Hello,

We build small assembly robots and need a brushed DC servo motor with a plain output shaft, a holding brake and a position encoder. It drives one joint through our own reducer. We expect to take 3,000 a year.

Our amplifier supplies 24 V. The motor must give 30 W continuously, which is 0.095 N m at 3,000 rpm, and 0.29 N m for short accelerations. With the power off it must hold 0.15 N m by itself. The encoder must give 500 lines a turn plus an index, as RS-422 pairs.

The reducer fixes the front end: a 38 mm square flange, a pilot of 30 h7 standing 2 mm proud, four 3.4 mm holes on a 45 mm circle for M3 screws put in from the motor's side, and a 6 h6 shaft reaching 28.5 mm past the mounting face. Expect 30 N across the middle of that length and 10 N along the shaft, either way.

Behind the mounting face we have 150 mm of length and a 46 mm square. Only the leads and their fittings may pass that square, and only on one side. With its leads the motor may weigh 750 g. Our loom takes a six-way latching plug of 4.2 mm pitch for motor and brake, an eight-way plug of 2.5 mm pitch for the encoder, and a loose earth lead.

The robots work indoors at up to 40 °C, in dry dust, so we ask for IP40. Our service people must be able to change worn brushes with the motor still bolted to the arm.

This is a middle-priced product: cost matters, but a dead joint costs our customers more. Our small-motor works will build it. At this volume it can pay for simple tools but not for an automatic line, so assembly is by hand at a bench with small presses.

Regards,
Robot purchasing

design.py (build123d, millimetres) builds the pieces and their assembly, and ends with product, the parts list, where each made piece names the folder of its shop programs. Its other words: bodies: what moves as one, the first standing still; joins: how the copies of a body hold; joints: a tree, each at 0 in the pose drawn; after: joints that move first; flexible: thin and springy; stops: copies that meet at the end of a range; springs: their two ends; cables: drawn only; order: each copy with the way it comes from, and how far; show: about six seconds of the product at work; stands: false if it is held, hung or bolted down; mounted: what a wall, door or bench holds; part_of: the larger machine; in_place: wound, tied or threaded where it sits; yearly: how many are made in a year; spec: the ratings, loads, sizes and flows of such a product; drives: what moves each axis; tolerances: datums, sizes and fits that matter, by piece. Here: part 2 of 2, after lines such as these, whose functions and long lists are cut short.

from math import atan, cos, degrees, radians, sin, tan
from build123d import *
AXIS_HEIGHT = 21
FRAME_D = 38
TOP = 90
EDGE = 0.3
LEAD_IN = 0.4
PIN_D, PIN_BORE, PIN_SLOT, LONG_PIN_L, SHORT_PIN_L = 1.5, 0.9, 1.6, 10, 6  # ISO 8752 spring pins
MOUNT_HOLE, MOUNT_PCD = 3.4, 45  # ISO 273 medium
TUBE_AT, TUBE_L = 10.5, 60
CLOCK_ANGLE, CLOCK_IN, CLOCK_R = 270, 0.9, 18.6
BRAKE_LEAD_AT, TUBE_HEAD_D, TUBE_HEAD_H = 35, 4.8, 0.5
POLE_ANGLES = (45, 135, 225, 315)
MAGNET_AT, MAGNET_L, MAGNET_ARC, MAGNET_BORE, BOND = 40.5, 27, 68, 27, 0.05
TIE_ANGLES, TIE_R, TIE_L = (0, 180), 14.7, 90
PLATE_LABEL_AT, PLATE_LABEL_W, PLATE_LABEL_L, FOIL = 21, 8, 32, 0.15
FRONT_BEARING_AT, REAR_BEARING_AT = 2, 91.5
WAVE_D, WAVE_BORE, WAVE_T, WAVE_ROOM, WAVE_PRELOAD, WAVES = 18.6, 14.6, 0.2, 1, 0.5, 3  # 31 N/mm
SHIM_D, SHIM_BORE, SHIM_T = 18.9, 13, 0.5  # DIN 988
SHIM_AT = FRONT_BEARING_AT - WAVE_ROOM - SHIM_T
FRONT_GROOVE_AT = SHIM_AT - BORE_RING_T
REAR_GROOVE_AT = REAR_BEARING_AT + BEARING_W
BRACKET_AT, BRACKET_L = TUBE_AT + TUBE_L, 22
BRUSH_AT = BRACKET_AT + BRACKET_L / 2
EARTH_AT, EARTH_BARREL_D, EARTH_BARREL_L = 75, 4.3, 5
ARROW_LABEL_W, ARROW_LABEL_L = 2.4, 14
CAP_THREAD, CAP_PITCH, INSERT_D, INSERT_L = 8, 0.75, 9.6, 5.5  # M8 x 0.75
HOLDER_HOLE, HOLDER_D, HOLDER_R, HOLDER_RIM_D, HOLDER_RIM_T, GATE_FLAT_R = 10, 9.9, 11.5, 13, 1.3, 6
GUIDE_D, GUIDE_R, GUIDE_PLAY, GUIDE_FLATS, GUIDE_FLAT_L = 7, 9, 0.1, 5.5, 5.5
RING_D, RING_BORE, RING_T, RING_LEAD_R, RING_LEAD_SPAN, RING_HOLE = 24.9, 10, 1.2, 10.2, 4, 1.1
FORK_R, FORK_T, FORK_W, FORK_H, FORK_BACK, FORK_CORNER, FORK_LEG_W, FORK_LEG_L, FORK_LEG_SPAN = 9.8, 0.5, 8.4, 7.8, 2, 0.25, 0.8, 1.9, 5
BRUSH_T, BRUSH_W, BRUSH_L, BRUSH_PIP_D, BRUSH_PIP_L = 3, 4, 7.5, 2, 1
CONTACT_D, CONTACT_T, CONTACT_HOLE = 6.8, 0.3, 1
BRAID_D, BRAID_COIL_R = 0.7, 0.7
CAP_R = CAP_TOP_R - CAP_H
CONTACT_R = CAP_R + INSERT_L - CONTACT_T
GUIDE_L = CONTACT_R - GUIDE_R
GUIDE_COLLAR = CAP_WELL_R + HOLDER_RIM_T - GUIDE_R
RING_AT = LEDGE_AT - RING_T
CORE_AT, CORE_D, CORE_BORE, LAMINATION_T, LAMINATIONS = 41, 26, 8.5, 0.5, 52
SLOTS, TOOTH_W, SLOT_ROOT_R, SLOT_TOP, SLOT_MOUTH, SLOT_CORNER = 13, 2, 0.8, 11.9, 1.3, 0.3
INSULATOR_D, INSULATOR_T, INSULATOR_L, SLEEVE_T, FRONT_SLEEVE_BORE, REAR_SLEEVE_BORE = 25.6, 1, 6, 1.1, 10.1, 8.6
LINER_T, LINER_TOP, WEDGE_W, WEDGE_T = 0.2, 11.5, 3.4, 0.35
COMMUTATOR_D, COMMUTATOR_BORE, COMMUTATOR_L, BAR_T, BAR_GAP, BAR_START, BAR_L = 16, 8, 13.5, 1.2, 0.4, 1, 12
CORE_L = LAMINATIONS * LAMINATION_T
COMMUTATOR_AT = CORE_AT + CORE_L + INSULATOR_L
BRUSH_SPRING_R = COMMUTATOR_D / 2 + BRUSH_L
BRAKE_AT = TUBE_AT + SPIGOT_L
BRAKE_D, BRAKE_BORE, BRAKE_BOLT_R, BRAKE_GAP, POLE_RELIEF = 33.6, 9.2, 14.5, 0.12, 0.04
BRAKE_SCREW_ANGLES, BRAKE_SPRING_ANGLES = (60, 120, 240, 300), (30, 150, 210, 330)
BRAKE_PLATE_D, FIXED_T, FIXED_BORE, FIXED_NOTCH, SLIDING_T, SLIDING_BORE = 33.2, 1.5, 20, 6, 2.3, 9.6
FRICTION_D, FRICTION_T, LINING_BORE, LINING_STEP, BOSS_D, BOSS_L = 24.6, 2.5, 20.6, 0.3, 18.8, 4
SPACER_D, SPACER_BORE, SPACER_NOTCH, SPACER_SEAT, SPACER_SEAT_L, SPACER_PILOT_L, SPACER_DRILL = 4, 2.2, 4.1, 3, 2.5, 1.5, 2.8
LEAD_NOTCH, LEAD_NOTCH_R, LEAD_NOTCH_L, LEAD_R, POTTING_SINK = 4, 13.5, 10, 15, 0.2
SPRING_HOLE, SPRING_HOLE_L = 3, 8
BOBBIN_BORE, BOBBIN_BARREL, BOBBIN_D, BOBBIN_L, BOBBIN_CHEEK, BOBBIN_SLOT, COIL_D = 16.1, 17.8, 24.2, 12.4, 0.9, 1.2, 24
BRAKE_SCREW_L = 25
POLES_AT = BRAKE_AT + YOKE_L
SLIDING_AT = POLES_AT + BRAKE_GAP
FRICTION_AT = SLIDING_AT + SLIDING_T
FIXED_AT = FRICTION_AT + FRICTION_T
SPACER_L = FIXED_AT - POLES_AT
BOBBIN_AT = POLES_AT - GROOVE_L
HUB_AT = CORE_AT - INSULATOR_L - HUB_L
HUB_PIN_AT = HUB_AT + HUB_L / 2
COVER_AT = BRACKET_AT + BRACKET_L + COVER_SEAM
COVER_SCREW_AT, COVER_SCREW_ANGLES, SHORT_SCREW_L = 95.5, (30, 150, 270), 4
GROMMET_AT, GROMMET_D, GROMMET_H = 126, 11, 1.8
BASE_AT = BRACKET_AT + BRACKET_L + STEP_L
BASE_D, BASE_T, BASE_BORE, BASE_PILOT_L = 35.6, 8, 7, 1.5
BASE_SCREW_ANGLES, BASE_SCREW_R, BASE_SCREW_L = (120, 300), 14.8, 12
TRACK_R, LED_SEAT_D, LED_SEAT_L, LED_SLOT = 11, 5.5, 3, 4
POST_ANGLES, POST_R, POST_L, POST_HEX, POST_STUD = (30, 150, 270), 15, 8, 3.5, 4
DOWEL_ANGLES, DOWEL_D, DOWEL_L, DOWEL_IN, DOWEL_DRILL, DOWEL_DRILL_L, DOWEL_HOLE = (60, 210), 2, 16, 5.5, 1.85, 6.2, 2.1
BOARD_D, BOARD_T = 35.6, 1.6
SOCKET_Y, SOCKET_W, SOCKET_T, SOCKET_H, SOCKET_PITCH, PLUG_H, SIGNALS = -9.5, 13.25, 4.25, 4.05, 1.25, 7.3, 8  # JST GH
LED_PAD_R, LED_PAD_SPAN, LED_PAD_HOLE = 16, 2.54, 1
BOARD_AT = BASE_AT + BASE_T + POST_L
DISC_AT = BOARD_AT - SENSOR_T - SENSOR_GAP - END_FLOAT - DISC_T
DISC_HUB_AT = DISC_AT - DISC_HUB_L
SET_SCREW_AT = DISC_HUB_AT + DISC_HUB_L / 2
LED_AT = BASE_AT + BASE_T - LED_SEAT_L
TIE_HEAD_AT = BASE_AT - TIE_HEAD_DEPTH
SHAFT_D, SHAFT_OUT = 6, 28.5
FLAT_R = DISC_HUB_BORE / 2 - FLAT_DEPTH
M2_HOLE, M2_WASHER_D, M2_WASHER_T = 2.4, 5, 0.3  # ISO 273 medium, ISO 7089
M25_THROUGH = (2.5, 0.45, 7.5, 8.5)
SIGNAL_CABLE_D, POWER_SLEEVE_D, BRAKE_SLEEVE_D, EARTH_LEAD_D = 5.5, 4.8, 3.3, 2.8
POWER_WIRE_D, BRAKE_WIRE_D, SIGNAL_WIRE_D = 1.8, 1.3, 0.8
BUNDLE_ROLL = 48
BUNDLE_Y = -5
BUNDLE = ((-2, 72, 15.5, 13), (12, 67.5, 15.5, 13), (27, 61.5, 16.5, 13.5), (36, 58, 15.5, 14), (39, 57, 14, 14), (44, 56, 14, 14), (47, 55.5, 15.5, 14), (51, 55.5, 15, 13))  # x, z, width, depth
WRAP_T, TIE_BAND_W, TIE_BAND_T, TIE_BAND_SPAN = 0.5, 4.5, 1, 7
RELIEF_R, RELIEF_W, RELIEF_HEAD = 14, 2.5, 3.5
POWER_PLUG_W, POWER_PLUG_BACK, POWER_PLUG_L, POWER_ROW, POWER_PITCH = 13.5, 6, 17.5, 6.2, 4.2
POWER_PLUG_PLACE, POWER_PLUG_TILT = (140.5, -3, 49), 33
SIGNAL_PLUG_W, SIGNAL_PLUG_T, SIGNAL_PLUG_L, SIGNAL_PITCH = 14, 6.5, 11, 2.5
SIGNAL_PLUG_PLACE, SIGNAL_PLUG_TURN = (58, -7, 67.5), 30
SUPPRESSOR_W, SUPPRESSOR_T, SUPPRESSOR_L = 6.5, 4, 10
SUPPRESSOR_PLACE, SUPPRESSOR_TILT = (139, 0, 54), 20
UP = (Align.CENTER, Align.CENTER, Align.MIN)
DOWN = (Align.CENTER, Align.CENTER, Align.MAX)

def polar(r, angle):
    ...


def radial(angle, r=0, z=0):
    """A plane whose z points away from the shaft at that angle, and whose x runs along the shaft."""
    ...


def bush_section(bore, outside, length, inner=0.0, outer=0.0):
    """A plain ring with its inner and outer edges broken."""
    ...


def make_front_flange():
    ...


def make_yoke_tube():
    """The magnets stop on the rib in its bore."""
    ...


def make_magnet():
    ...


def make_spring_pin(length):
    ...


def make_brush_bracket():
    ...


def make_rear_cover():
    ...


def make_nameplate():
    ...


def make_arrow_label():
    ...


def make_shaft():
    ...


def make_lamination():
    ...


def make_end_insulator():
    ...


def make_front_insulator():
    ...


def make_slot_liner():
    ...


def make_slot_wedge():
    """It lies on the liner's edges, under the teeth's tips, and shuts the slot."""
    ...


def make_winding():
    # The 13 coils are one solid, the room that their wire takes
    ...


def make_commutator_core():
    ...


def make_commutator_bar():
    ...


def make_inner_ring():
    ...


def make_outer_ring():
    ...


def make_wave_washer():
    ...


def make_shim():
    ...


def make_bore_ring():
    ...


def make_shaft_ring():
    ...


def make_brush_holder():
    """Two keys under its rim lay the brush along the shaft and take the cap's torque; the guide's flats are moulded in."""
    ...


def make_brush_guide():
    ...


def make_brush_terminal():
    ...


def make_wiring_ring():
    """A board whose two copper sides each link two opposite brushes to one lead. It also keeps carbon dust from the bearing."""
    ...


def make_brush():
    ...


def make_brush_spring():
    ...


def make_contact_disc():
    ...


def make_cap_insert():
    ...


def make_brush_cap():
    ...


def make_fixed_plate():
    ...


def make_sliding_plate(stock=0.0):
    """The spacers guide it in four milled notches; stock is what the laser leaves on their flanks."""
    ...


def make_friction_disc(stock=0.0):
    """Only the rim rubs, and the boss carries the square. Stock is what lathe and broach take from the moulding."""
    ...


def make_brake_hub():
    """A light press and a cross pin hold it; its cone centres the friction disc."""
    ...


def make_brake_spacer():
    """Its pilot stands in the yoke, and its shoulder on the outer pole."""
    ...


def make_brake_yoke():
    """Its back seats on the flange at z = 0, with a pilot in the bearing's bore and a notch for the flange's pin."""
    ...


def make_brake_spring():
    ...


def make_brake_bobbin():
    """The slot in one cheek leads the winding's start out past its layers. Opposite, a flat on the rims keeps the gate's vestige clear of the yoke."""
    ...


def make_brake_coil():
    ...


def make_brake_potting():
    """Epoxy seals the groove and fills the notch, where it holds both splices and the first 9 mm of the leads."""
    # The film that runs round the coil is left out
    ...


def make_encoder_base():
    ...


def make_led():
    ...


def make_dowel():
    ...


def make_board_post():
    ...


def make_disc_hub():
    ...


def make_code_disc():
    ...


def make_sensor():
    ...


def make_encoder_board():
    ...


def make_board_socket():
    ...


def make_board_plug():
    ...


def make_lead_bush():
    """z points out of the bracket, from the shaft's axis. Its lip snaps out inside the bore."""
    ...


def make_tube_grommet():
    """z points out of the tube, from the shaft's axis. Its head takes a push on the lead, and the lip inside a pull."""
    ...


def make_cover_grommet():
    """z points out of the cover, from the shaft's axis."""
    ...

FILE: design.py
def make_earth_terminal():
    with BuildPart() as terminal:
        Cylinder(EARTH_BARREL_D / 2, EARTH_BARREL_L, align=UP)
        chamfer(terminal.edges().sort_by(Axis.Z)[-1], 0.6)
        Cylinder(M25_THROUGH[0] / 2, 5, align=DOWN)
    return terminal.part


def bundle_plane(x, z):
    """Across the folded leads: x is the bundle's width, y its depth."""
    return Plane((x, BUNDLE_Y, z), x_dir=(0, *polar(1, BUNDLE_ROLL)), z_dir=(1, 0, 0))


def make_bundle_sleeve():
    with BuildPart() as sleeve:
        for inset, mode in ((0, Mode.ADD), (WRAP_T, Mode.SUBTRACT)):
            for x, z, width, depth in BUNDLE:
                with BuildSketch(bundle_plane(x, z)):
                    Ellipse(width / 2 - inset, depth / 2 - inset - 0.01)
            loft(mode=mode, ruled=True)
    return sleeve.part


def make_cable_tie():
    neck = BUNDLE[4][2]
    with BuildPart() as tie:
        with BuildSketch():
            with Locations((0, -TIE_BAND_SPAN / 2)):
                SlotCenterToCenter(TIE_BAND_SPAN, neck + 2 * TIE_BAND_T, rotation=90)
                with Locations((0, -(TIE_BAND_SPAN + neck) / 2 - 2)):
                    RectangleRounded(6, 4.5, 0.8)
                SlotCenterToCenter(TIE_BAND_SPAN, neck, rotation=90, mode=Mode.SUBTRACT)
        extrude(amount=TIE_BAND_W / 2, both=True)
    return tie.part


def make_relief_tie():
    """Drawn tight round the encoder cable's jacket, it stops at the grommet when the cable is pulled."""
    with BuildPart() as tie:
        with BuildSketch():
            Circle(SIGNAL_CABLE_D / 2 + TIE_BAND_T)
            with Locations((0, (SIGNAL_CABLE_D + RELIEF_HEAD) / 2 + EDGE)):
                RectangleRounded(RELIEF_HEAD, RELIEF_HEAD, 0.5)
            Circle(SIGNAL_CABLE_D / 2, mode=Mode.SUBTRACT)
        extrude(amount=RELIEF_W)
    return tie.part


def make_power_connector():
    """Six ways in two rows; the wires enter at z = 0."""
    with BuildPart() as plug:
        with BuildSketch():
            RectangleRounded(POWER_PLUG_W, POWER_PLUG_W, 0.6)
        extrude(amount=POWER_PLUG_BACK)
        Box(POWER_PLUG_W + 1.6, POWER_PLUG_W - 2, 0.8, align=UP)
        with BuildSketch():
            with GridLocations(POWER_ROW, 0, 2, 1):
                RectangleRounded(POWER_ROW - 0.6, POWER_PLUG_W - 1.2, 0.8)
        extrude(amount=POWER_PLUG_L)
        with BuildSketch(Plane.XZ):
            Polygon((-7, 9), (-10.2, 8), (-10.6, 1), (-13, 0), (-13, -0.8), (-9.6, -0.2), (-9.2, 6.4), (-6.5, 6.4), (-6.5, 9), align=None)
            Polygon((-6, 6.4), (-10.2, 6.4), (-10.2, 10.5), (-9, 12), (-6, 12), align=None)
        extrude(amount=3, both=True)
        with Locations((0, 0, POWER_PLUG_L)), GridLocations(POWER_ROW, POWER_PITCH, 2, 3):
            Cylinder(1.4, POWER_PLUG_L - POWER_PLUG_BACK, align=DOWN, mode=Mode.SUBTRACT)
        with GridLocations(POWER_ROW, POWER_PITCH, 2, 3):
            Box(3.2, 3.2, 3, align=UP, mode=Mode.SUBTRACT)
    return plug.part


def make_signal_connector():
    """Eight pins in a shroud with latch ears; the wires enter at z = 0."""
    with BuildPart() as plug:
        Box(SIGNAL_PLUG_W - 2, SIGNAL_PLUG_T - 1.5, SIGNAL_PLUG_L / 2, align=UP)
        with Locations((0, 0, SIGNAL_PLUG_L)):
            Box(SIGNAL_PLUG_W, SIGNAL_PLUG_T, SIGNAL_PLUG_L / 2 + 1, align=DOWN)
            Box(SIGNAL_PLUG_W - 1.8, SIGNAL_PLUG_T - 1.8, SIGNAL_PLUG_L / 2 - 0.5, align=DOWN, mode=Mode.SUBTRACT)
            with GridLocations(SIGNAL_PLUG_W - 0.9, SIGNAL_PLUG_T - 1.4, 2, 2):
                Box(0.9, 1.4, 2.5, align=UP)
            with Locations((-1.5, SIGNAL_PLUG_T / 2 + 1, -3)):
                Box(6, 2, 6)
        with Locations((0, 0, SIGNAL_PLUG_L / 2)), GridLocations(SIGNAL_PITCH, SIGNAL_PITCH, SIGNALS // 2, 2):
            Box(0.64, 0.64, SIGNAL_PLUG_L / 2 - 1, align=UP)
    return plug.part


def make_suppressor():
    with BuildPart() as suppressor:
        with BuildSketch():
            SlotOverall(SUPPRESSOR_W, SUPPRESSOR_T)
        extrude(amount=SUPPRESSOR_L)
        fillet(suppressor.edges().group_by(Axis.Z)[-1], 1.8)
    return suppressor.part


# ---------------------------------------------------------------- screws

def make_pan_screw(length):
    """ISO 7045 M2."""
    with BuildPart() as screw:
        Cylinder(2, 1.6, align=UP)
        fillet(screw.edges().sort_by(Axis.Z)[-1], 0.9)
        Cylinder(1, length, align=DOWN)
        with BuildSketch(Plane.XY.offset(1.6)):
            Rectangle(2.1, 0.5)
            Rectangle(0.5, 2.1)
        extrude(amount=-1, mode=Mode.SUBTRACT)
    return screw.part


def make_washer():
    with BuildPart() as washer:
        revolve(bush_section(2.2, M2_WASHER_D, M2_WASHER_T), Axis.Z)
    return washer.part


def make_cap_screw(d, length, head, key):
    """ISO 4762."""
    with BuildPart() as screw:
        Cylinder(head / 2, d, align=UP)
        Cylinder(d / 2, length, align=DOWN)
        with BuildSketch(Plane.XY.offset(d)):
            RegularPolygon(key / 2, 6, major_radius=False)
        extrude(amount=-0.55 * d, mode=Mode.SUBTRACT)
    return screw.part


def make_set_screw():
    """ISO 4026 M2 x 3."""
    with BuildPart() as screw:
        Cylinder(1, 3, align=DOWN)
        chamfer(screw.edges().sort_by(Axis.Z)[0], 0.24)
        with BuildSketch():
            RegularPolygon(0.45, 6, major_radius=False)
        extrude(amount=-1.2, mode=Mode.SUBTRACT)
    return screw.part


# ---------------------------------------------------------------- places

MOTOR = Location(Plane((0, 0, AXIS_HEIGHT), x_dir=(0, 1, 0), z_dir=(1, 0, 0)))
FORWARD = Rot(180, 0, 0)
WIDE, DEEP = Vector(0, *polar(1, BUNDLE_ROLL)), Vector(0, *polar(1, BUNDLE_ROLL - 90))
POWER_PLUG = Location(Plane(POWER_PLUG_PLACE, x_dir=Vector(1, 0, 0).rotate(Axis((0, 0, 0), DEEP), -POWER_PLUG_TILT), z_dir=-WIDE.rotate(Axis((0, 0, 0), DEEP), -POWER_PLUG_TILT)))
SIGNAL_PLUG = Location(Plane(SIGNAL_PLUG_PLACE, x_dir=Vector(1, 0, 0).rotate(Axis((0, 0, 0), WIDE), SIGNAL_PLUG_TURN), z_dir=-DEEP.rotate(Axis((0, 0, 0), WIDE), SIGNAL_PLUG_TURN)))
SUPPRESSOR = Location(Plane(SUPPRESSOR_PLACE, x_dir=Vector(1, 0, 0).rotate(Axis((0, 0, 0), DEEP), -SUPPRESSOR_TILT), z_dir=WIDE.rotate(Axis((0, 0, 0), DEEP), -SUPPRESSOR_TILT)))
CABLE_TIE = Location(bundle_plane((BUNDLE[4][0] + BUNDLE[5][0]) / 2, (BUNDLE[4][1] + BUNDLE[5][1]) / 2))


def axial(at, r=0, angle=0):
    """On the shaft's axis, or parallel to it, turned to that angle."""
    return MOTOR * Rot(0, 0, angle) * Pos(r, 0, at)


def outward(angle, r, at):
    return MOTOR * Location(radial(angle, r, at))


def spot(r, angle, at):
    return axial(at, r, angle).position


def away(angle):
    return [0, *polar(1, angle)]


if __name__ == "__main__":
    inner_ring, outer_ring, lamination, wedge, liner, bar = make_inner_ring(), make_outer_ring(), make_lamination(), make_slot_wedge(), make_slot_liner(), make_commutator_bar()
    magnet, holder, guide, brush, brush_spring, contact, cap = make_magnet(), make_brush_holder(), make_brush_guide(), make_brush(), make_brush_spring(), make_contact_disc(), make_brush_cap()
    insert, spacer, brake_spring, post = make_cap_insert(), make_brake_spacer(), make_brake_spring(), make_board_post()
    terminal, bore_ring, long_pin, dowel, washer = make_brush_terminal(), make_bore_ring(), make_spring_pin(LONG_PIN_L), make_dowel(), make_washer()
    short_screw, base_screw = make_pan_screw(SHORT_SCREW_L), make_pan_screw(BASE_SCREW_L)
    tie_screw, brake_screw = make_cap_screw(2.5, TIE_L, 4.5, 2), make_cap_screw(2, BRAKE_SCREW_L, 3.8, 1.5)
    slot_angles = [k * 360 / SLOTS for k in range(SLOTS)]
    assembly = Compound(children=[
        axial(0) * make_front_flange(),  # Front flange-1
        axial(TUBE_AT) * make_yoke_tube(),  # Yoke tube-1
        *[axial(MAGNET_AT, 0, a) * magnet for a in POLE_ANGLES],  # Magnet
        axial(BRACKET_AT) * make_brush_bracket(),  # Brush bracket-1
        *[axial(TIE_HEAD_AT, TIE_R, a) * tie_screw for a in TIE_ANGLES],  # Tie screw
        outward(CLOCK_ANGLE, CLOCK_R - LONG_PIN_L, TUBE_AT + CLOCK_IN) * long_pin,  # Flange pin-1
        outward(CLOCK_ANGLE, CLOCK_R - SHORT_PIN_L, BRACKET_AT - CLOCK_IN) * make_spring_pin(SHORT_PIN_L),  # Bracket pin-1
        axial(COVER_AT) * make_rear_cover(),  # Rear cover-1
        *[outward(a, FRAME_D / 2, COVER_SCREW_AT) * washer for a in COVER_SCREW_ANGLES],  # Cover washer
        *[outward(a, FRAME_D / 2 + M2_WASHER_T, COVER_SCREW_AT) * short_screw for a in COVER_SCREW_ANGLES],  # Cover screw
        axial(PLATE_LABEL_AT, 0, TOP) * make_nameplate(),  # Nameplate-1
        axial(BRUSH_AT + ARROW_LABEL_W / 4, 0, TOP + 90) * make_arrow_label(),  # Arrow label-1

        axial(0) * make_shaft(),  # Shaft-1
        *[axial(CORE_AT + k * LAMINATION_T) * lamination for k in range(LAMINATIONS)],  # Lamination
        axial(CORE_AT) * FORWARD * make_front_insulator(),  # Front insulator-1
        axial(CORE_AT + CORE_L) * make_end_insulator(),  # End insulator-1
        *[axial(CORE_AT - INSULATOR_T, 0, a) * liner for a in slot_angles],  # Slot liner
        *[outward(a, LINER_TOP, CORE_AT + CORE_L / 2) * Rot(0, 0, 90) * wedge for a in slot_angles],  # Slot wedge
        axial(CORE_AT - INSULATOR_T) * make_winding(),  # Armature winding-1
        axial(COMMUTATOR_AT) * make_commutator_core(),  # Commutator core-1
        *[axial(COMMUTATOR_AT + BAR_START, 0, a) * bar for a in slot_angles],  # Commutator bar

        axial(SHIM_AT) * make_shim(),  # Bearing shim-1
        axial(SHIM_AT + SHIM_T - WAVE_PRELOAD / 2) * make_wave_washer(),  # Wave washer-1
        *[axial(at) * inner_ring for at in (FRONT_BEARING_AT, REAR_BEARING_AT)],  # Bearing inner ring
        *[axial(at) * outer_ring for at in (FRONT_BEARING_AT, REAR_BEARING_AT)],  # Bearing outer ring
        *[axial(at) * bore_ring for at in (FRONT_GROOVE_AT, REAR_GROOVE_AT)],  # Bore circlip
        axial(REAR_GROOVE_AT) * make_shaft_ring(),  # Shaft circlip-1

        axial(RING_AT) * make_wiring_ring(),  # Wiring ring-1
        *[outward(a, FORK_R, RING_AT) * terminal for a in POLE_ANGLES],  # Brush terminal
        *[outward(a, HOLDER_R, BRUSH_AT) * holder for a in POLE_ANGLES],  # Brush holder
        *[outward(a, GUIDE_R, BRUSH_AT) * guide for a in POLE_ANGLES],  # Brush guide
        *[outward(a, COMMUTATOR_D / 2, BRUSH_AT) * brush for a in POLE_ANGLES],  # Carbon brush
        *[outward(a, BRUSH_SPRING_R, BRUSH_AT) * brush_spring for a in POLE_ANGLES],  # Brush spring
        *[outward(a, CONTACT_R, BRUSH_AT) * contact for a in POLE_ANGLES],  # Contact disc
        *[outward(a, CAP_R, BRUSH_AT) * insert for a in POLE_ANGLES],  # Cap insert
        *[outward(a, CAP_R, BRUSH_AT) * cap for a in POLE_ANGLES],  # Brush cap

        axial(BRAKE_AT) * make_brake_yoke(),  # Brake yoke-1
        axial(BOBBIN_AT) * make_brake_bobbin(),  # Brake bobbin-1
        axial(BOBBIN_AT + BOBBIN_CHEEK) * make_brake_coil(),  # Brake coil-1
        axial(BOBBIN_AT) * make_brake_potting(),  # Brake potting-1
        *[axial(POLES_AT - SPRING_HOLE_L, BRAKE_BOLT_R, a) * brake_spring for a in BRAKE_SPRING_ANGLES],  # Brake spring
        *[axial(POLES_AT, BRAKE_BOLT_R, a) * spacer for a in BRAKE_SCREW_ANGLES],  # Brake spacer
        axial(SLIDING_AT) * make_sliding_plate(),  # Brake sliding plate-1
        axial(FRICTION_AT) * make_friction_disc(),  # Brake friction disc-1
        axial(FIXED_AT) * make_fixed_plate(),  # Brake fixed plate-1
        *[axial(FIXED_AT + FIXED_T, BRAKE_BOLT_R, a) * brake_screw for a in BRAKE_SCREW_ANGLES],  # Brake screw
        axial(HUB_AT) * make_brake_hub(),  # Brake hub-1
        outward(0, -LONG_PIN_L / 2, HUB_PIN_AT) * long_pin,  # Hub pin-1

        axial(BASE_AT) * make_encoder_base(),  # Encoder base-1
        *[axial(BASE_AT + BASE_T, BASE_SCREW_R, a) * base_screw for a in BASE_SCREW_ANGLES],  # Base screw
        axial(LED_AT) * Pos(*polar(TRACK_R, TOP)) * make_led(),  # Encoder LED-1
        *[axial(BASE_AT + BASE_T, POST_R, a) * post for a in POST_ANGLES],  # Board post
        *[axial(BASE_AT + BASE_T - DOWEL_IN, POST_R, a) * dowel for a in DOWEL_ANGLES],  # Board dowel
        axial(DISC_HUB_AT) * make_disc_hub(),  # Disc hub-1
        outward(0, FLAT_R + 3, SET_SCREW_AT) * make_set_screw(),  # Set screw-1
        axial(DISC_AT) * make_code_disc(),  # Encoder code disc-1
        axial(BOARD_AT) * Pos(*polar(TRACK_R, TOP)) * make_sensor(),  # Encoder sensor-1
        axial(BOARD_AT) * make_encoder_board(),  # Encoder board-1
        *[axial(BOARD_AT + BOARD_T, POST_R, a) * short_screw for a in POST_ANGLES],  # Board screw
        axial(BOARD_AT + BOARD_T) * Pos(0, SOCKET_Y) * make_board_socket(),  # Board socket-1
        axial(BOARD_AT + BOARD_T + 1) * Pos(0, SOCKET_Y) * make_board_plug(),  # Board plug-1

        outward(TOP, 0, BRUSH_AT) * make_lead_bush(),  # Lead grommet-1
        outward(TOP, 0, BRAKE_LEAD_AT) * make_tube_grommet(),  # Tube grommet-1
        outward(TOP, 0, GROMMET_AT) * make_cover_grommet(),  # Cover grommet-1
        outward(TOP, RELIEF_R, GROMMET_AT) * make_relief_tie(),  # Relief tie-1
        outward(TOP, FRAME_D / 2, EARTH_AT) * make_earth_terminal(),  # Earth terminal-1
        Location() * make_bundle_sleeve(),  # Bundle sleeve-1
        CABLE_TIE * make_cable_tie(),  # Cable tie-1
        POWER_PLUG * make_power_connector(),  # Power connector-1
        SIGNAL_PLUG * make_signal_connector(),  # Signal connector-1
        SUPPRESSOR * make_suppressor(),  # Surge suppressor-1
    ])


# ---------------------------------------------------------------- leads

def in_bundle(wide, deep, stations):
    return [Vector(BUNDLE[k][0], BUNDLE_Y, BUNDLE[k][1]) + WIDE * wide + DEEP * deep for k in stations]


def folded(wide, deep):
    """Back through the sleeve, after the fold."""
    return in_bundle(wide, deep, (0, 1, 2, 4, 5, 7))


def lead(d, finish, points, first=None, last=None):
    points = [Vector(p) for p in points]
    ways = [(b - p).normalized() + (p - a).normalized() for a, p, b in zip(points, points[1:], points[2:])]
    ways = [Vector(first) if first else points[1] - points[0], *ways, Vector(last) if last else points[-1] - points[-2]]
    return {"d": d, "finish": finish, "through": [["frame", [round(v, 2) for v in p], [round(v, 3) for v in way.normalized()]] for p, way in zip(points, ways)]}


def beside(points, y):
    return [Vector(p) + Vector(0, y, 0) for p in points]


def on(place, *point):
    return (place * Pos(*point)).position


RISE = (0, 0, 1)
INTO_POWER_PLUG = on(POWER_PLUG, 0, 0, 1) - on(POWER_PLUG, 0, 0, 0)
INTO_SIGNAL_PLUG = on(SIGNAL_PLUG, 0, 0, 1) - on(SIGNAL_PLUG, 0, 0, 0)
SIGNAL_PATH = [spot(13, TOP, GROMMET_AT), spot(20, TOP, GROMMET_AT), (124.5, 0, 44), (119, 0.5, 45), (102, 3, 44), (87, 5.5, 46), (69, 5.5, 50.5), (54, 5.5, 51.5),
               *in_bundle(3, 9.2, (5, 4)), *in_bundle(3, 10.2, (2, 1, 0)), (-7, 1, 73), *folded(3.6, 0)]
POWER_PATH = [spot(13.5, TOP, BRUSH_AT), spot(21, TOP, BRUSH_AT), (79.5, -1.5, 46.5), (70, -3, 49), (57, -2.5, 48.5), *in_bundle(-4.3, 8, (5, 4)), (26, -3, 51.5), (8, -3, 55),
              (-4, -3.5, 60.5), (-8, -5.5, 66), (-6, -7.5, 69.5), *folded(-3.8, -0.3), (63, -10, 50), (77, -14, 45), (90, -17, 38), (100, -19, 36.5), (112, -20, 36.5)]
BRAKE_PATH = [spot(18, TOP, BRAKE_LEAD_AT), spot(22, TOP, BRAKE_LEAD_AT), (32.5, 2, 48), (25, 3, 53.5), *in_bundle(-2, 9, (1, 0)), (-5.5, -0.5, 68), *folded(-0.3, 3.1),
              (69, -3, 53), (83, -5, 50.5), (104, -5, 49)]
EARTH_PATH = [spot(FRAME_D / 2 + EARTH_BARREL_L, TOP, EARTH_AT), (73.5, 1.5, 48), (66, 3, 47), (55, 3, 46.5), *in_bundle(-1, 11.8, (5, 4)), *in_bundle(-1, 13, (2, 1, 0)), (-7, -1, 69.5),
              *folded(-0.3, -3.4), (63, -7, 57.5), (77, -7, 60.5), (92, -7, 62.5), (103, -7, 67)]
BLUE_LOOP = [(54.5, 0.5, 57), (53, 4, 56), (49, 4, 57), (48, 1.8, 60.5), (50, 0, 63.5), (52.5, -2, 64.5)]
SIGNAL_COLOURS = ("red", "black", "blue", "blue", "green", "green", "grey", "white")  # ways 1 to 8 of both plugs: 5 V, 0 V, A+, A-, B+, B-, Z-, Z+


def power_wire(side, finish, loop):
    """Soldered through the wiring ring, 5 mm from its grommet."""
    x = side * RING_LEAD_SPAN / 2
    inside = [on(MOTOR, x, RING_LEAD_R, RING_AT), on(MOTOR, 0.8 * x, RING_LEAD_R + 0.2, RING_AT - 2.8), on(MOTOR, 0.5 * x, RING_LEAD_R + 1.3, BRUSH_AT + 0.9)]
    return lead(POWER_WIRE_D, finish, [*inside, *beside(POWER_PATH, side * POWER_WIRE_D / 2), *loop, on(POWER_PLUG, -POWER_ROW / 2, side * POWER_PITCH, -4),
                                      on(POWER_PLUG, -POWER_ROW / 2, side * POWER_PITCH, 3)], first=(-1, 0, 0), last=INTO_POWER_PLUG)


def brake_way(side, wire, depth):
    """Each of the brake's two contacts is crimped on two wires: one from the coil, one from the varistor."""
    return on(POWER_PLUG, (POWER_ROW + wire * BRAKE_WIRE_D) / 2, side * POWER_PITCH, depth)

def brake_wire(side):
    """From the coil through the potting, and past the brake's plates in their notches."""
    splice = POLES_AT - LEAD_NOTCH_L + 1
    inside = [spot(COIL_D / 2, TOP, splice), spot(LEAD_R, TOP, splice + 2.5), spot(LEAD_R, TOP, POLES_AT - 2), spot(LEAD_R, TOP, POLES_AT), spot(LEAD_R - 0.3, TOP, FIXED_AT - 1),
              spot(LEAD_R + 0.6, TOP, BRAKE_LEAD_AT - 0.7)]
    return lead(BRAKE_WIRE_D, "blue etched PTFE", [*beside(inside + BRAKE_PATH + [(115, -5, 51.5), (128, -4, 55)], side * BRAKE_WIRE_D / 2),
                                                  brake_way(side, -1, -3), brake_way(side, -1, 3)], last=INTO_POWER_PLUG)


def braid(angle):
    """Coiled inside the spring, with slack for 3 mm of wear."""
    place, start = outward(angle, 0, BRUSH_AT), BRUSH_SPRING_R + BRUSH_PIP_L
    coil = [on(place, *polar(BRAID_COIL_R, 90 * k), start + (CONTACT_R - start) * k / 10) for k in range(1, 10)]
    return lead(BRAID_D, "copper", [on(place, 0, 0, start), *coil, on(place, 0, 0, CONTACT_R + CONTACT_T / 2)], first=away(angle), last=away(angle))


def signal_wire(k):
    """The core of way k + 1. The socket's way 1 lies toward the board's +x."""
    across, core = ((SIGNALS - 1) / 2 - k) * SOCKET_PITCH, polar(1.5, k * 360 / SIGNALS)
    top, pin = BOARD_AT + BOARD_T + PLUG_H, ((k // 2 - 1.5) * SIGNAL_PITCH, (k % 2 - 0.5) * SIGNAL_PITCH)
    inside = [on(MOTOR, across, SOCKET_Y, top), on(MOTOR, across * 0.9, SOCKET_Y + 4, top + 4), on(MOTOR, across * 0.5, 4, GROMMET_AT + 1.5 + core[1])]
    through = [Vector(p) + Vector(0, core[0], 0) for p in SIGNAL_PATH]
    slack = [(on(SIGNAL_PLUG, *pin, -4) + through[-1]) / 2 + Vector(2, 1.5, -1)]
    if SIGNAL_COLOURS[k] == "blue":
        slack = [Vector(p) + Vector(-0.6, 0.4, 0.6) * (k % 2) for p in BLUE_LOOP]
    loop = [*slack, on(SIGNAL_PLUG, *pin, -3), on(SIGNAL_PLUG, *pin, 0)]
    return lead(SIGNAL_WIRE_D, SIGNAL_COLOURS[k] + " PVC", inside + through + loop, first=(1, 0, 0), last=INTO_SIGNAL_PLUG)


def led_wire(side, finish):
    x = side * LED_PAD_SPAN / 2
    return lead(SIGNAL_WIRE_D, finish, [on(MOTOR, x, TRACK_R, LED_AT - 3), on(MOTOR, x, LED_PAD_R - 3, LED_AT - 3), on(MOTOR, x, LED_PAD_R, LED_AT + 0.2), on(MOTOR, x, LED_PAD_R, BOARD_AT)],
                first=RISE, last=(1, 0, 0))


# ---------------------------------------------------------------- product

def copies(name, count):
    return [f"{name}-{k + 1}" for k in range(count)]


def put(names, way=None, travel=0):
    step = {"put": [names] if isinstance(names, str) else names}
    return {**step, "from": way, "travel": travel} if way else step


def thread(male, d, pitch, start, end):
    return {"male": male, "d": d, "pitch": pitch, "from": [0, 0, start], "to": [0, 0, end]}


def spring_pin(length):
    return {"bought": f"spring pin ISO 8752 {PIN_D} x {length}", "material": "spring steel", "finish": "blackened steel", "grams": round(0.009 * length, 2)}


def between_faces(r, length, band):
    return {"datums": [[0, r, 0]], "features": [{"at": [0, r, round(length, 2)], "place": band}]}


FRONT, REAR = [-1, 0, 0], [1, 0, 0]
POLES = list(enumerate(POLE_ANGLES, 1))
COMMUTATOR = "hook commutator, 13 bars, 16 x 8 x 13.5"
ENCODER_PLUG = "JST GH 8-way"
CORE = copies("Lamination", LAMINATIONS)
SLOT_INSULATION = ["Front insulator-1", "End insulator-1", *copies("Slot liner", SLOTS), *copies("Slot wedge", SLOTS)]

product = {
    "name": "DC servo motor 24 V 30 W with brake and encoder",
    "yearly": 3000,
    "pieces": {
        "Front flange": {"folder": "front_flange", "material": "aluminium A380", "finish": "aluminium"},
        "Yoke tube": {"folder": "yoke_tube", "material": "mild steel S235", "finish": "#d6d6b0 paint"},
        "Magnet": {"bought": "skewed arc magnet, bonded NdFeB, R16.95 x R13.5 x 27, 68 degrees", "material": "bonded NdFeB", "finish": "dark grey paint", "grams": 10.2},
        "Brush bracket": {"folder": "brush_bracket", "material": "aluminium 6061-T6", "finish": "aluminium"},
        "Tie screw": {"bought": f"motor through-bolt M2.5 x {TIE_L}, socket head, A2-70", "material": "stainless steel 304", "finish": "stainless steel", "grams": 3.7,
                      "threads": [thread(True, 2.5, 0.45, 12 - TIE_L, -TIE_L)]},
        "Flange pin": spring_pin(LONG_PIN_L),
        "Bracket pin": spring_pin(SHORT_PIN_L),
        "Rear cover": {"folder": "rear_cover", "material": "steel DC01", "finish": "#d6d6b0 paint"},
        "Cover screw": {"bought": f"ISO7045 M2x{SHORT_SCREW_L}", "finish": "brass"},
        "Cover washer": {"bought": "ISO7089 M2", "finish": "brass"},  # captive on its screw
        "Nameplate": {"bought": "self-adhesive aluminium foil label 32 x 8", "material": "aluminium foil", "finish": "aluminium", "grams": 0.1},
        "Arrow label": {"bought": "self-adhesive film label 14 x 2.4", "material": "PET", "finish": "#e4e4d2 plastic", "grams": 0.01},
        "Shaft": {"folder": "shaft", "material": "stainless steel 420", "finish": "stainless steel"},
        "Lamination": {"folder": "lamination", "material": "electrical steel M400-50A", "finish": "steel"},
        "Front insulator": {"folder": "front_insulator", "material": "PA6-GF30 V0", "finish": "#e8dfc0 plastic"},
        "End insulator": {"folder": "end_insulator", "material": "PA6-GF30 V0", "finish": "#e8dfc0 plastic"},
        "Slot liner": {"folder": "slot_liner", "material": "PET", "finish": "white plastic"},
        "Slot wedge": {"folder": "slot_wedge", "material": "PET", "finish": "white plastic"},
        "Armature winding": {"bought": "enamelled copper wire 0.4 mm, class F, 13 coils of 17 turns, for a 24 V PWM bridge, 2.94 A", "material": "copper", "finish": "copper", "grams": 26},
        "Commutator core": {"bought": COMMUTATOR, "material": "bakelite", "finish": "#4a2a18 plastic", "grams": 2.5},
        "Commutator bar": {"bought": COMMUTATOR, "material": "copper", "finish": "copper", "grams": 0.45},
        "Wave washer": {"bought": "wave washer for a 19 mm bearing, three waves, 15 N", "material": "spring steel", "finish": "blackened steel", "grams": 0.2, "flexible": True},
        "Bearing shim": {"bought": "shim ring DIN 988 13 x 19 x 0.5", "material": "spring steel", "finish": "steel", "grams": 0.6},
        "Bearing inner ring": {"bought": "BEARING 626"},
        "Bearing outer ring": {"bought": "BEARING 626"},
        "Bore circlip": {"bought": "circlip DIN 472 19 x 1", "material": "spring steel", "finish": "blackened steel", "grams": 0.8, "flexible": True},
        "Shaft circlip": {"bought": "circlip DIN 471 6 x 0.7", "material": "spring steel", "finish": "blackened steel", "grams": 0.1, "flexible": True},
        "Wiring ring": {"folder": "wiring_ring", "material": "FR4", "finish": "green plastic"},
        "Brush terminal": {"folder": "brush_terminal", "material": "brass C260", "finish": "tin"},
        "Brush holder": {"folder": "brush_holder", "material": "bakelite", "finish": "black plastic"},
        "Brush guide": {"folder": "brush_guide", "material": "brass C360", "finish": "brass",
                        "threads": [thread(True, CAP_THREAD, CAP_PITCH, GUIDE_COLLAR, GUIDE_L)]},
        "Carbon brush": {"bought": "copper-graphite brush 3 x 4 x 7.5 with braid, 2.5 A", "material": "copper-graphite", "finish": "#2c2c2c plastic", "grams": 0.3},
        "Brush spring": {"folder": "brush_spring", "material": "stainless steel 304", "finish": "stainless steel"},
        "Contact disc": {"folder": "contact_disc", "material": "brass C260", "finish": "brass"},
        "Cap insert": {"folder": "cap_insert", "material": "brass C360", "finish": "brass", "threads": [thread(False, CAP_THREAD, CAP_PITCH, 0, INSERT_L)]},
        "Brush cap": {"folder": "brush_cap", "material": "bakelite", "finish": "#262624 plastic"},
        "Brake fixed plate": {"folder": "brake_fixed_plate", "material": "stainless steel 430", "finish": "stainless steel"},
        "Brake friction disc": {"folder": "brake_friction_disc", "material": "bakelite", "finish": "#5a4630 plastic"},
        "Brake hub": {"folder": "brake_hub", "material": "free-cutting steel 11SMnPb30", "finish": "blackened steel"},
        "Brake sliding plate": {"folder": "brake_sliding_plate", "material": "mild steel S235", "finish": "nickel"},
        "Brake spacer": {"folder": "brake_spacer", "material": "stainless steel 303", "finish": "stainless steel"},
        "Brake spring": {"folder": "brake_spring", "material": "spring steel", "finish": "steel"},
        "Brake yoke": {"folder": "brake_yoke", "material": "free-cutting steel 11SMnPb30", "finish": "zinc steel"},
        "Brake bobbin": {"folder": "brake_bobbin", "material": "PA6-GF30 V0", "finish": "#e8dfc0 plastic"},
        "Brake coil": {"bought": "enamelled copper wire 0.14 mm, class F, 1250 turns, 24 V 6.3 W, frees a brake of 0.15 N m", "material": "copper", "finish": "copper", "grams": 11},
        "Brake potting": {"bought": "epoxy potting resin, class F", "material": "epoxy", "finish": "black plastic", "grams": 0.6},
        "Hub pin": spring_pin(LONG_PIN_L),
        "Brake screw": {"bought": f"ISO4762 M2x{BRAKE_SCREW_L}"},
        "Encoder base": {"folder": "encoder_base", "material": "aluminium 6061-T6", "finish": "aluminium"},
        "Base screw": {"bought": f"ISO7045 M2x{BASE_SCREW_L}"},
        "Encoder LED": {"bought": "LED in a TO-46 can with collimating lens, both leads insulated from the can, 850 nm, 20 mA, 0.03 W, to 125 C", "material": "glass", "finish": "clear", "grams": 0.3},
        "Board post": {"bought": f"hexagon spacer M2 x {POST_L}, male and female", "material": "brass", "finish": "nickel", "grams": 0.7,
                       "threads": [thread(True, 2, 0.4, 0, -POST_STUD), thread(False, 2, 0.4, POST_L, POST_L - POST_STUD)]},
        "Board dowel": {"bought": f"ISO2338 {DOWEL_D}x{DOWEL_L}"},
        "Disc hub": {"folder": "disc_hub", "material": "aluminium 6061-T6", "finish": "aluminium"},
        "Set screw": {"bought": "ISO4026 M2x3"},
        "Encoder code disc": {"bought": "glass code disc 25 x 8 x 0.5, 500 lines with index", "material": "glass", "finish": "clear", "grams": 0.55},
        "Encoder sensor": {"bought": "phased-array encoder chip with reticle and LED control, 500 lines at R11, optoQFN 5 x 5, to 120 C", "material": "glass", "finish": "#2a2a38 plastic", "grams": 0.06},
        "Encoder board": {"folder": "encoder_board", "material": "FR4", "finish": "green plastic"},
        "Board screw": {"bought": f"ISO7045 M2x{SHORT_SCREW_L}"},
        "Board socket": {"bought": ENCODER_PLUG + " socket BM08B-GHS, to 105 C", "material": "PA6", "finish": "#efe8d4 plastic", "grams": 0.3},
        "Board plug": {"bought": ENCODER_PLUG + " plug GHR-08V, to 105 C", "material": "PA6", "finish": "white plastic", "grams": 0.3},
        "Lead grommet": {"bought": "rubber snap-in grommet, hole 6.5, cable 4.8", "material": "rubber EPDM", "finish": "black rubber", "grams": 0.4},
        "Tube grommet": {"bought": "rubber grommet, hole 4, cable 3.3", "material": "rubber EPDM", "finish": "black rubber", "grams": 0.05},
        "Cover grommet": {"bought": "rubber grommet, hole 8, cable 5.5", "material": "rubber NBR", "finish": "black rubber", "grams": 0.4},
        "Relief tie": {"bought": "cable tie 2.5 x 100", "material": "PA6", "finish": "white plastic", "grams": 0.1, "flexible": True},
        "Earth terminal": {"bought": "insulated crimp terminal with M2.5 stud", "material": "brass", "finish": "#30302c plastic", "grams": 0.6, "threads": [thread(True, 2.5, 0.45, 0, -5)]},
        "Bundle sleeve": {"bought": "soft PVC cable sleeve 14 x 0.5, 55 long", "material": "PVC", "finish": "#3a3b36 plastic", "grams": 1.5, "flexible": True},
        "Cable tie": {"bought": "cable tie 4.5 x 100", "material": "PA6", "finish": "#3a3b36 plastic", "grams": 0.5, "flexible": True},
        "Power connector": {"bought": "6-way latching cable plug with crimp contacts, 4.2 pitch, 9 A", "material": "PA6", "finish": "#ebe7c8 plastic", "grams": 4},
        "Signal connector": {"bought": "8-way latching cable plug with crimp pins, 2.5 pitch, 1 A", "material": "PA6", "finish": "#33342f plastic", "grams": 1.5},
        "Surge suppressor": {"bought": "varistor 39 V in shrink sleeve", "material": "PVC", "finish": "#3f4038 plastic", "grams": 0.6},
    },
    # The brushes, which follow their wear by 3 mm, are drawn new and count with the frame
    # The friction disc, which floats along the hub's square by the air gap, counts with the rotor
    "bodies": {
        "frame": ["Front flange-1"],
        "rotor": ["Shaft-1", *CORE, *SLOT_INSULATION, "Armature winding-1", "Commutator core-1",
                  *copies("Commutator bar", SLOTS), *copies("Bearing inner ring", 2), "Shaft circlip-1", "Brake hub-1", "Hub pin-1", "Brake friction disc-1", "Disc hub-1", "Set screw-1", "Encoder code disc-1"],
        "brake plate": ["Brake sliding plate-1"],
    },
    # Every screw is set with medium thread lock
    "joins": [
        *[[name, "Yoke tube-1", "glue"] for name in copies("Magnet", 4) + ["Nameplate-1"]],
        ["Arrow label-1", "Brush bracket-1", "glue"],
        ["Flange pin-1", "Front flange-1", "press"], ["Bracket pin-1", "Brush bracket-1", "press"],
        *[[one, other, "glue"] for one, other in zip(CORE, CORE[1:])],
        *[[name, "Shaft-1", "press"] for name in CORE + copies("Bearing inner ring", 2) + ["Commutator core-1", "Brake hub-1", "Hub pin-1"]],
        # The trickled varnish bonds winding, liners, wedges and insulators
        *[[name, "Armature winding-1", "glue"] for name in SLOT_INSULATION],
        *[["Armature winding-1", name, "weld"] for name in copies("Commutator bar", SLOTS)],
        ["Bore circlip-1", "Front flange-1", "snap"], ["Bore circlip-2", "Brush bracket-1", "snap"], ["Shaft circlip-1", "Shaft-1", "snap"],
        *[[f"Brush holder-{k}", f"Brush guide-{k}", "overmould"] for k, _ in POLES],
        *[[f"Brush cap-{k}", f"Cap insert-{k}", "overmould"] for k, _ in POLES],
        *[[f"Brush holder-{k}", "Brush bracket-1", "glue"] for k, _ in POLES],
        ["Wiring ring-1", "Brush bracket-1", "glue"],
        *[[f"Brush terminal-{k}", name, "solder"] for k, _ in POLES for name in ("Wiring ring-1", f"Brush guide-{k}")],
        ["Brake bobbin-1", "Brake yoke-1", "glue"], ["Brake coil-1", "Brake bobbin-1", "linked"], ["Brake potting-1", "Brake yoke-1", "glue"],
        ["Encoder LED-1", "Encoder base-1", "glue"], ["Encoder code disc-1", "Disc hub-1", "glue"],
        *[[name, "Encoder base-1", "press"] for name in copies("Board dowel", 2)],
        ["Encoder sensor-1", "Encoder board-1", "solder"], ["Board socket-1", "Encoder board-1", "solder"],
        ["Board plug-1", "Board socket-1", "press"],
        # The armature's and the brake's wires, with their sleeves, are bonded into the first two grommets; their PTFE is bought etched, to take glue and potting
        ["Lead grommet-1", "Brush bracket-1", "snap"], ["Tube grommet-1", "Yoke tube-1", "snap"], ["Cover grommet-1", "Rear cover-1", "snap"],
        ["Cable tie-1", "Bundle sleeve-1", "tie"],
    ],
    "joints": [
        {"name": "brake", "type": "slide", "on": "frame", "moves": "brake plate", "at": list(spot(0, 0, SLIDING_AT)), "axis": FRONT, "range": [0, BRAKE_GAP]},
        {"name": "shaft", "type": "hinge", "on": "frame", "moves": "rotor", "at": list(spot(0, 0, 0)), "axis": REAR, "after": {"brake": BRAKE_GAP}},
    ],
    "stops": [
        {"joint": "brake", "at": 0, "between": ["Brake sliding plate-1", "Brake friction disc-1"]},
        {"joint": "brake", "at": BRAKE_GAP, "between": ["Brake sliding plate-1", "Brake yoke-1"]},
    ],
    "springs": [{"copy": f"Brake spring-{k}", "from": ["brake plate", list(spot(BRAKE_BOLT_R, a, SLIDING_AT))], "to": ["frame", list(spot(BRAKE_BOLT_R, a, POLES_AT - SPRING_HOLE_L))]}
                for k, a in enumerate(BRAKE_SPRING_ANGLES, 1)],
    "drives": [{"joint": "shaft", "by": ["Yoke tube-1", "Armature winding-1"], "rated": 0.095, "peak": 0.29, "speed": 18000, "brake": True}],
    # Rails, all from the robot's controller, whose stop circuit cuts the first two together:
    # - armature, 24 V PWM bridge, 2.94 A rated and 8.5 A peak: power connector, red and black 0.5 mm2 in PTFE, wiring ring, terminals, brush guides,
    #   contact discs, braids, brushes, commutator, winding;
    # - brake, 24 V switched output, 0.26 A: power connector, two blue 0.2 mm2 in PTFE, coil; the varistor shares the brake's two contacts;
    # - encoder, 5 V, 0.2 A: signal connector, eight cores of 0.08 mm2 (5 V, 0 V and the pairs A, B, Z), board plug, board, two wires to the LED;
    # - frame earth: the free black lead, to the stud in the brush bracket.
    # Sleeves, earth lead and encoder cable are of 105 C PVC.
    "cables": [
        power_wire(-1, "red etched PTFE", [(120, -20, 40), (125.5, -16.5, 49), (126, -12, 62), (127, -8, 71), (128.5, -3, 71), (129, -4, 61)]),
        power_wire(1, "black etched PTFE", [(119, -18.5, 40.5), (124, -16, 49), (126, -14, 63), (130, -9, 73), (133, -3, 71.5), (130.5, 1, 61)]),
        lead(POWER_SLEEVE_D, "#3a3b36 PVC", POWER_PATH, first=RISE),
        *[braid(a) for a in POLE_ANGLES],
        brake_wire(-1), brake_wire(1),
        lead(BRAKE_SLEEVE_D, "#3a3b36 PVC", BRAKE_PATH, first=RISE),
        *[lead(BRAKE_WIRE_D, "black PVC", [on(SUPPRESSOR, side * 1.5, 0, 1), on(SUPPRESSOR, side * 1.5, 0, -1), brake_way(side, 1, -1.5), brake_way(side, 1, 3)], last=INTO_POWER_PLUG) for side in (-1, 1)],
        *[signal_wire(k) for k in range(SIGNALS)],
        lead(SIGNAL_CABLE_D, "#3a3b36 PVC", SIGNAL_PATH, first=RISE),
        led_wire(-1, "red PTFE"), led_wire(1, "black PTFE"),
        lead(EARTH_LEAD_D, "#44453f PVC", EARTH_PATH, first=RISE),
    ],
    "order": [
        # The laminations, coated with bonding varnish, are stacked in a jig with a blade in each slot and baked into one pack, to its length within half a sheet
        {"group": "core", "steps": [put(CORE[0]), *[put(name, REAR, 5) for name in CORE[1:]]]},
        {"group": "armature", "steps": [
            put("Shaft-1"), put("@core", REAR, 80), put("Front insulator-1", FRONT, 75), put("End insulator-1", REAR, 55), put(copies("Slot liner", SLOTS), REAR, 35),
            # The press stops at the commutator's depth, and its nest lines a hook up with a slot
            put(["Commutator core-1", *copies("Commutator bar", SLOTS)], REAR, 45),
            {"put": ["Armature winding-1"], "in_place": "wound"}, put(copies("Slot wedge", SLOTS), FRONT, 35),
            put("Brake hub-1", FRONT, 70), put("Hub pin-1", away(0), 14)]},
        # The magnets are bonded on a jig that takes the tube's notch, and magnetised afterwards
        {"group": "stator", "steps": [put("Yoke tube-1"), put(copies("Magnet", 4), REAR, 35)]},
        {"group": "coil", "steps": [put("Brake bobbin-1"), {"put": ["Brake coil-1"], "in_place": "wound"}]},
        {"group": "brake magnet", "steps": [put("Brake yoke-1"), put("@coil", REAR, 15), {"put": ["Brake potting-1"], "in_place": "poured"}]},
        # The brake is stacked on the flange, which lies face down, and its gap and torque are checked while it is in the open.
        # Its leads are drawn out through the tube while that is still empty
        {"group": "front end", "steps": [
            put("Front flange-1"), put("Flange pin-1", away(CLOCK_ANGLE), 12), put("@brake magnet", REAR, 10), put(copies("Brake spring", 4), REAR, 12), put(copies("Brake spacer", 4), REAR, 10),
            put("Brake sliding plate-1", REAR, 10), put("Brake friction disc-1", REAR, 10), put("Brake fixed plate-1", REAR, 10), put(copies("Brake screw", 4), REAR, 30),
            put("@stator", REAR, 30), put("Tube grommet-1", away(TOP), 8)]},
        {"group": "wiring", "steps": [put("Wiring ring-1"), put(copies("Brush terminal", 4), FRONT, 5)]},
        *[{"group": f"holder {k}", "steps": [put(f"Brush guide-{k}"), put(f"Brush holder-{k}", away(a + 180), 10)]} for k, a in POLES],
        *[{"group": f"cap {k}", "steps": [put(f"Cap insert-{k}"), put(f"Brush cap-{k}", away(a), 10)]} for k, a in POLES],
        # The disc is centred on its track under a microscope while the glue sets
        {"group": "code wheel", "steps": [put("Disc hub-1"), put("Encoder code disc-1", REAR, 5)]},
        {"group": "sensor", "steps": [put("Encoder board-1"), put("Board socket-1", REAR, 10), put("Encoder sensor-1", FRONT, 10)]},
        {"group": "cover", "steps": [put("Rear cover-1"), put("Cover grommet-1", away(TOP), 10), {"put": ["Relief tie-1"], "in_place": "tied"}]},
        # The ring comes with its leads. Each guide slides into its fork, whose tips a straight iron solders from the front before the glue is cured
        {"group": "rear end", "steps": [
            put("Brush bracket-1"), put("Bracket pin-1", away(CLOCK_ANGLE), 10), put("@wiring", FRONT, 25),
            *[put(f"@holder {k}", away(a), 15) for k, a in POLES],
            put("Lead grommet-1", away(TOP), 12), put("Earth terminal-1", away(TOP), 10)]},
        # The armature stands on a tube anvil, by the shoulder of its rear journal. The front end slides on without force, over a guide sleeve and with
        # the brake freed, and is turned until the disc drops over the hub's square. Only then is the front bearing pressed on, by its inner ring
        put("@armature"), put("@front end", FRONT, 105), put(["Bearing inner ring-1", "Bearing outer ring-1"], FRONT, 40),
        # Turned over, the shaft stands on the anvil by its output end, and the rear bearing is pressed on by its inner ring: no ball carries either press
        put("@rear end", REAR, 50), put(copies("Tie screw", 2), REAR, 95),
        put(["Bearing inner ring-2", "Bearing outer ring-2"], REAR, 26), put("Shaft circlip-1", REAR, 22), put("Bore circlip-2", REAR, 22),
        put("Wave washer-1", FRONT, 35), put("Bearing shim-1", FRONT, 35), put("Bore circlip-1", FRONT, 35),
        *[put(name, away(a), 20) for k, a in POLES for name in (f"Carbon brush-{k}", f"Brush spring-{k}", f"Contact disc-{k}", f"@cap {k}")],
        {"group": "lamp", "steps": [put("Encoder base-1"), put(copies("Board dowel", 2), REAR, 10), put("Encoder LED-1", REAR, 15)]},
        put("@lamp", REAR, 22), put(copies("Base screw", 2), REAR, 20), put(copies("Board post", 3), REAR, 12),
        put("@code wheel", REAR, 15), put("Set screw-1", away(0), 18),
        put("@sensor", REAR, 15), put(copies("Board screw", 3), REAR, 10), put("Board plug-1", REAR, 10),
        put("@cover", REAR, 45),
        *[put(f"Cover {name}-{k}", away(a), 10) for k, a in enumerate(COVER_SCREW_ANGLES, 1) for name in ("washer", "screw")],
        put("Nameplate-1", away(TOP), 8), put("Arrow label-1", away(TOP + 90), 8),
        put("Bundle sleeve-1", FRONT, 60), {"put": ["Cable tie-1"], "in_place": "tied"},
        put(["Power connector-1", "Signal connector-1", "Surge suppressor-1"], away(TOP), 30),
    ],
    "show": [
        {"move": {"brake": BRAKE_GAP}, "seconds": 0.4},
        {"move": {"shaft": 1440}, "seconds": 2.4},
        {"move": {"shaft": 1350}, "seconds": 0.6},
        {"move": {"shaft": 0}, "seconds": 2.2},
        {"move": {"brake": 0}, "seconds": 0.4},
    ],
    # Spacer, friction disc and sliding plate hold the brake's air gap between 0.09 and 0.15
    "tolerances": {
        "Brake spacer": between_faces(SPACER_D / 2 - LEAD_IN, SPACER_L, 0.02),
        "Brake friction disc": between_faces((FRICTION_D + LINING_BORE) / 4, FRICTION_T, 0.02),
        "Brake sliding plate": between_faces(LINING_BORE / 2, SLIDING_T, 0.01),
    },
    "stands": False,
    "mounted": ["Front flange-1"],
    "part_of": "assembly robot",
    "spec": {
        "grams": 660,
        "volts": 24, "watts": 51, "ip": 40, "rpm": 3000,
        "mates": [["Front flange-1", f"PCD {MOUNT_PCD}"]],
        "loads": [{"on": "Shaft-1", "newtons": 30, "way": [0, 0, -1], "at": list(spot(0, 0, -SHAFT_OUT / 2))}, {"joint": "shaft", "newton_metres": 0.29}],
    },
}
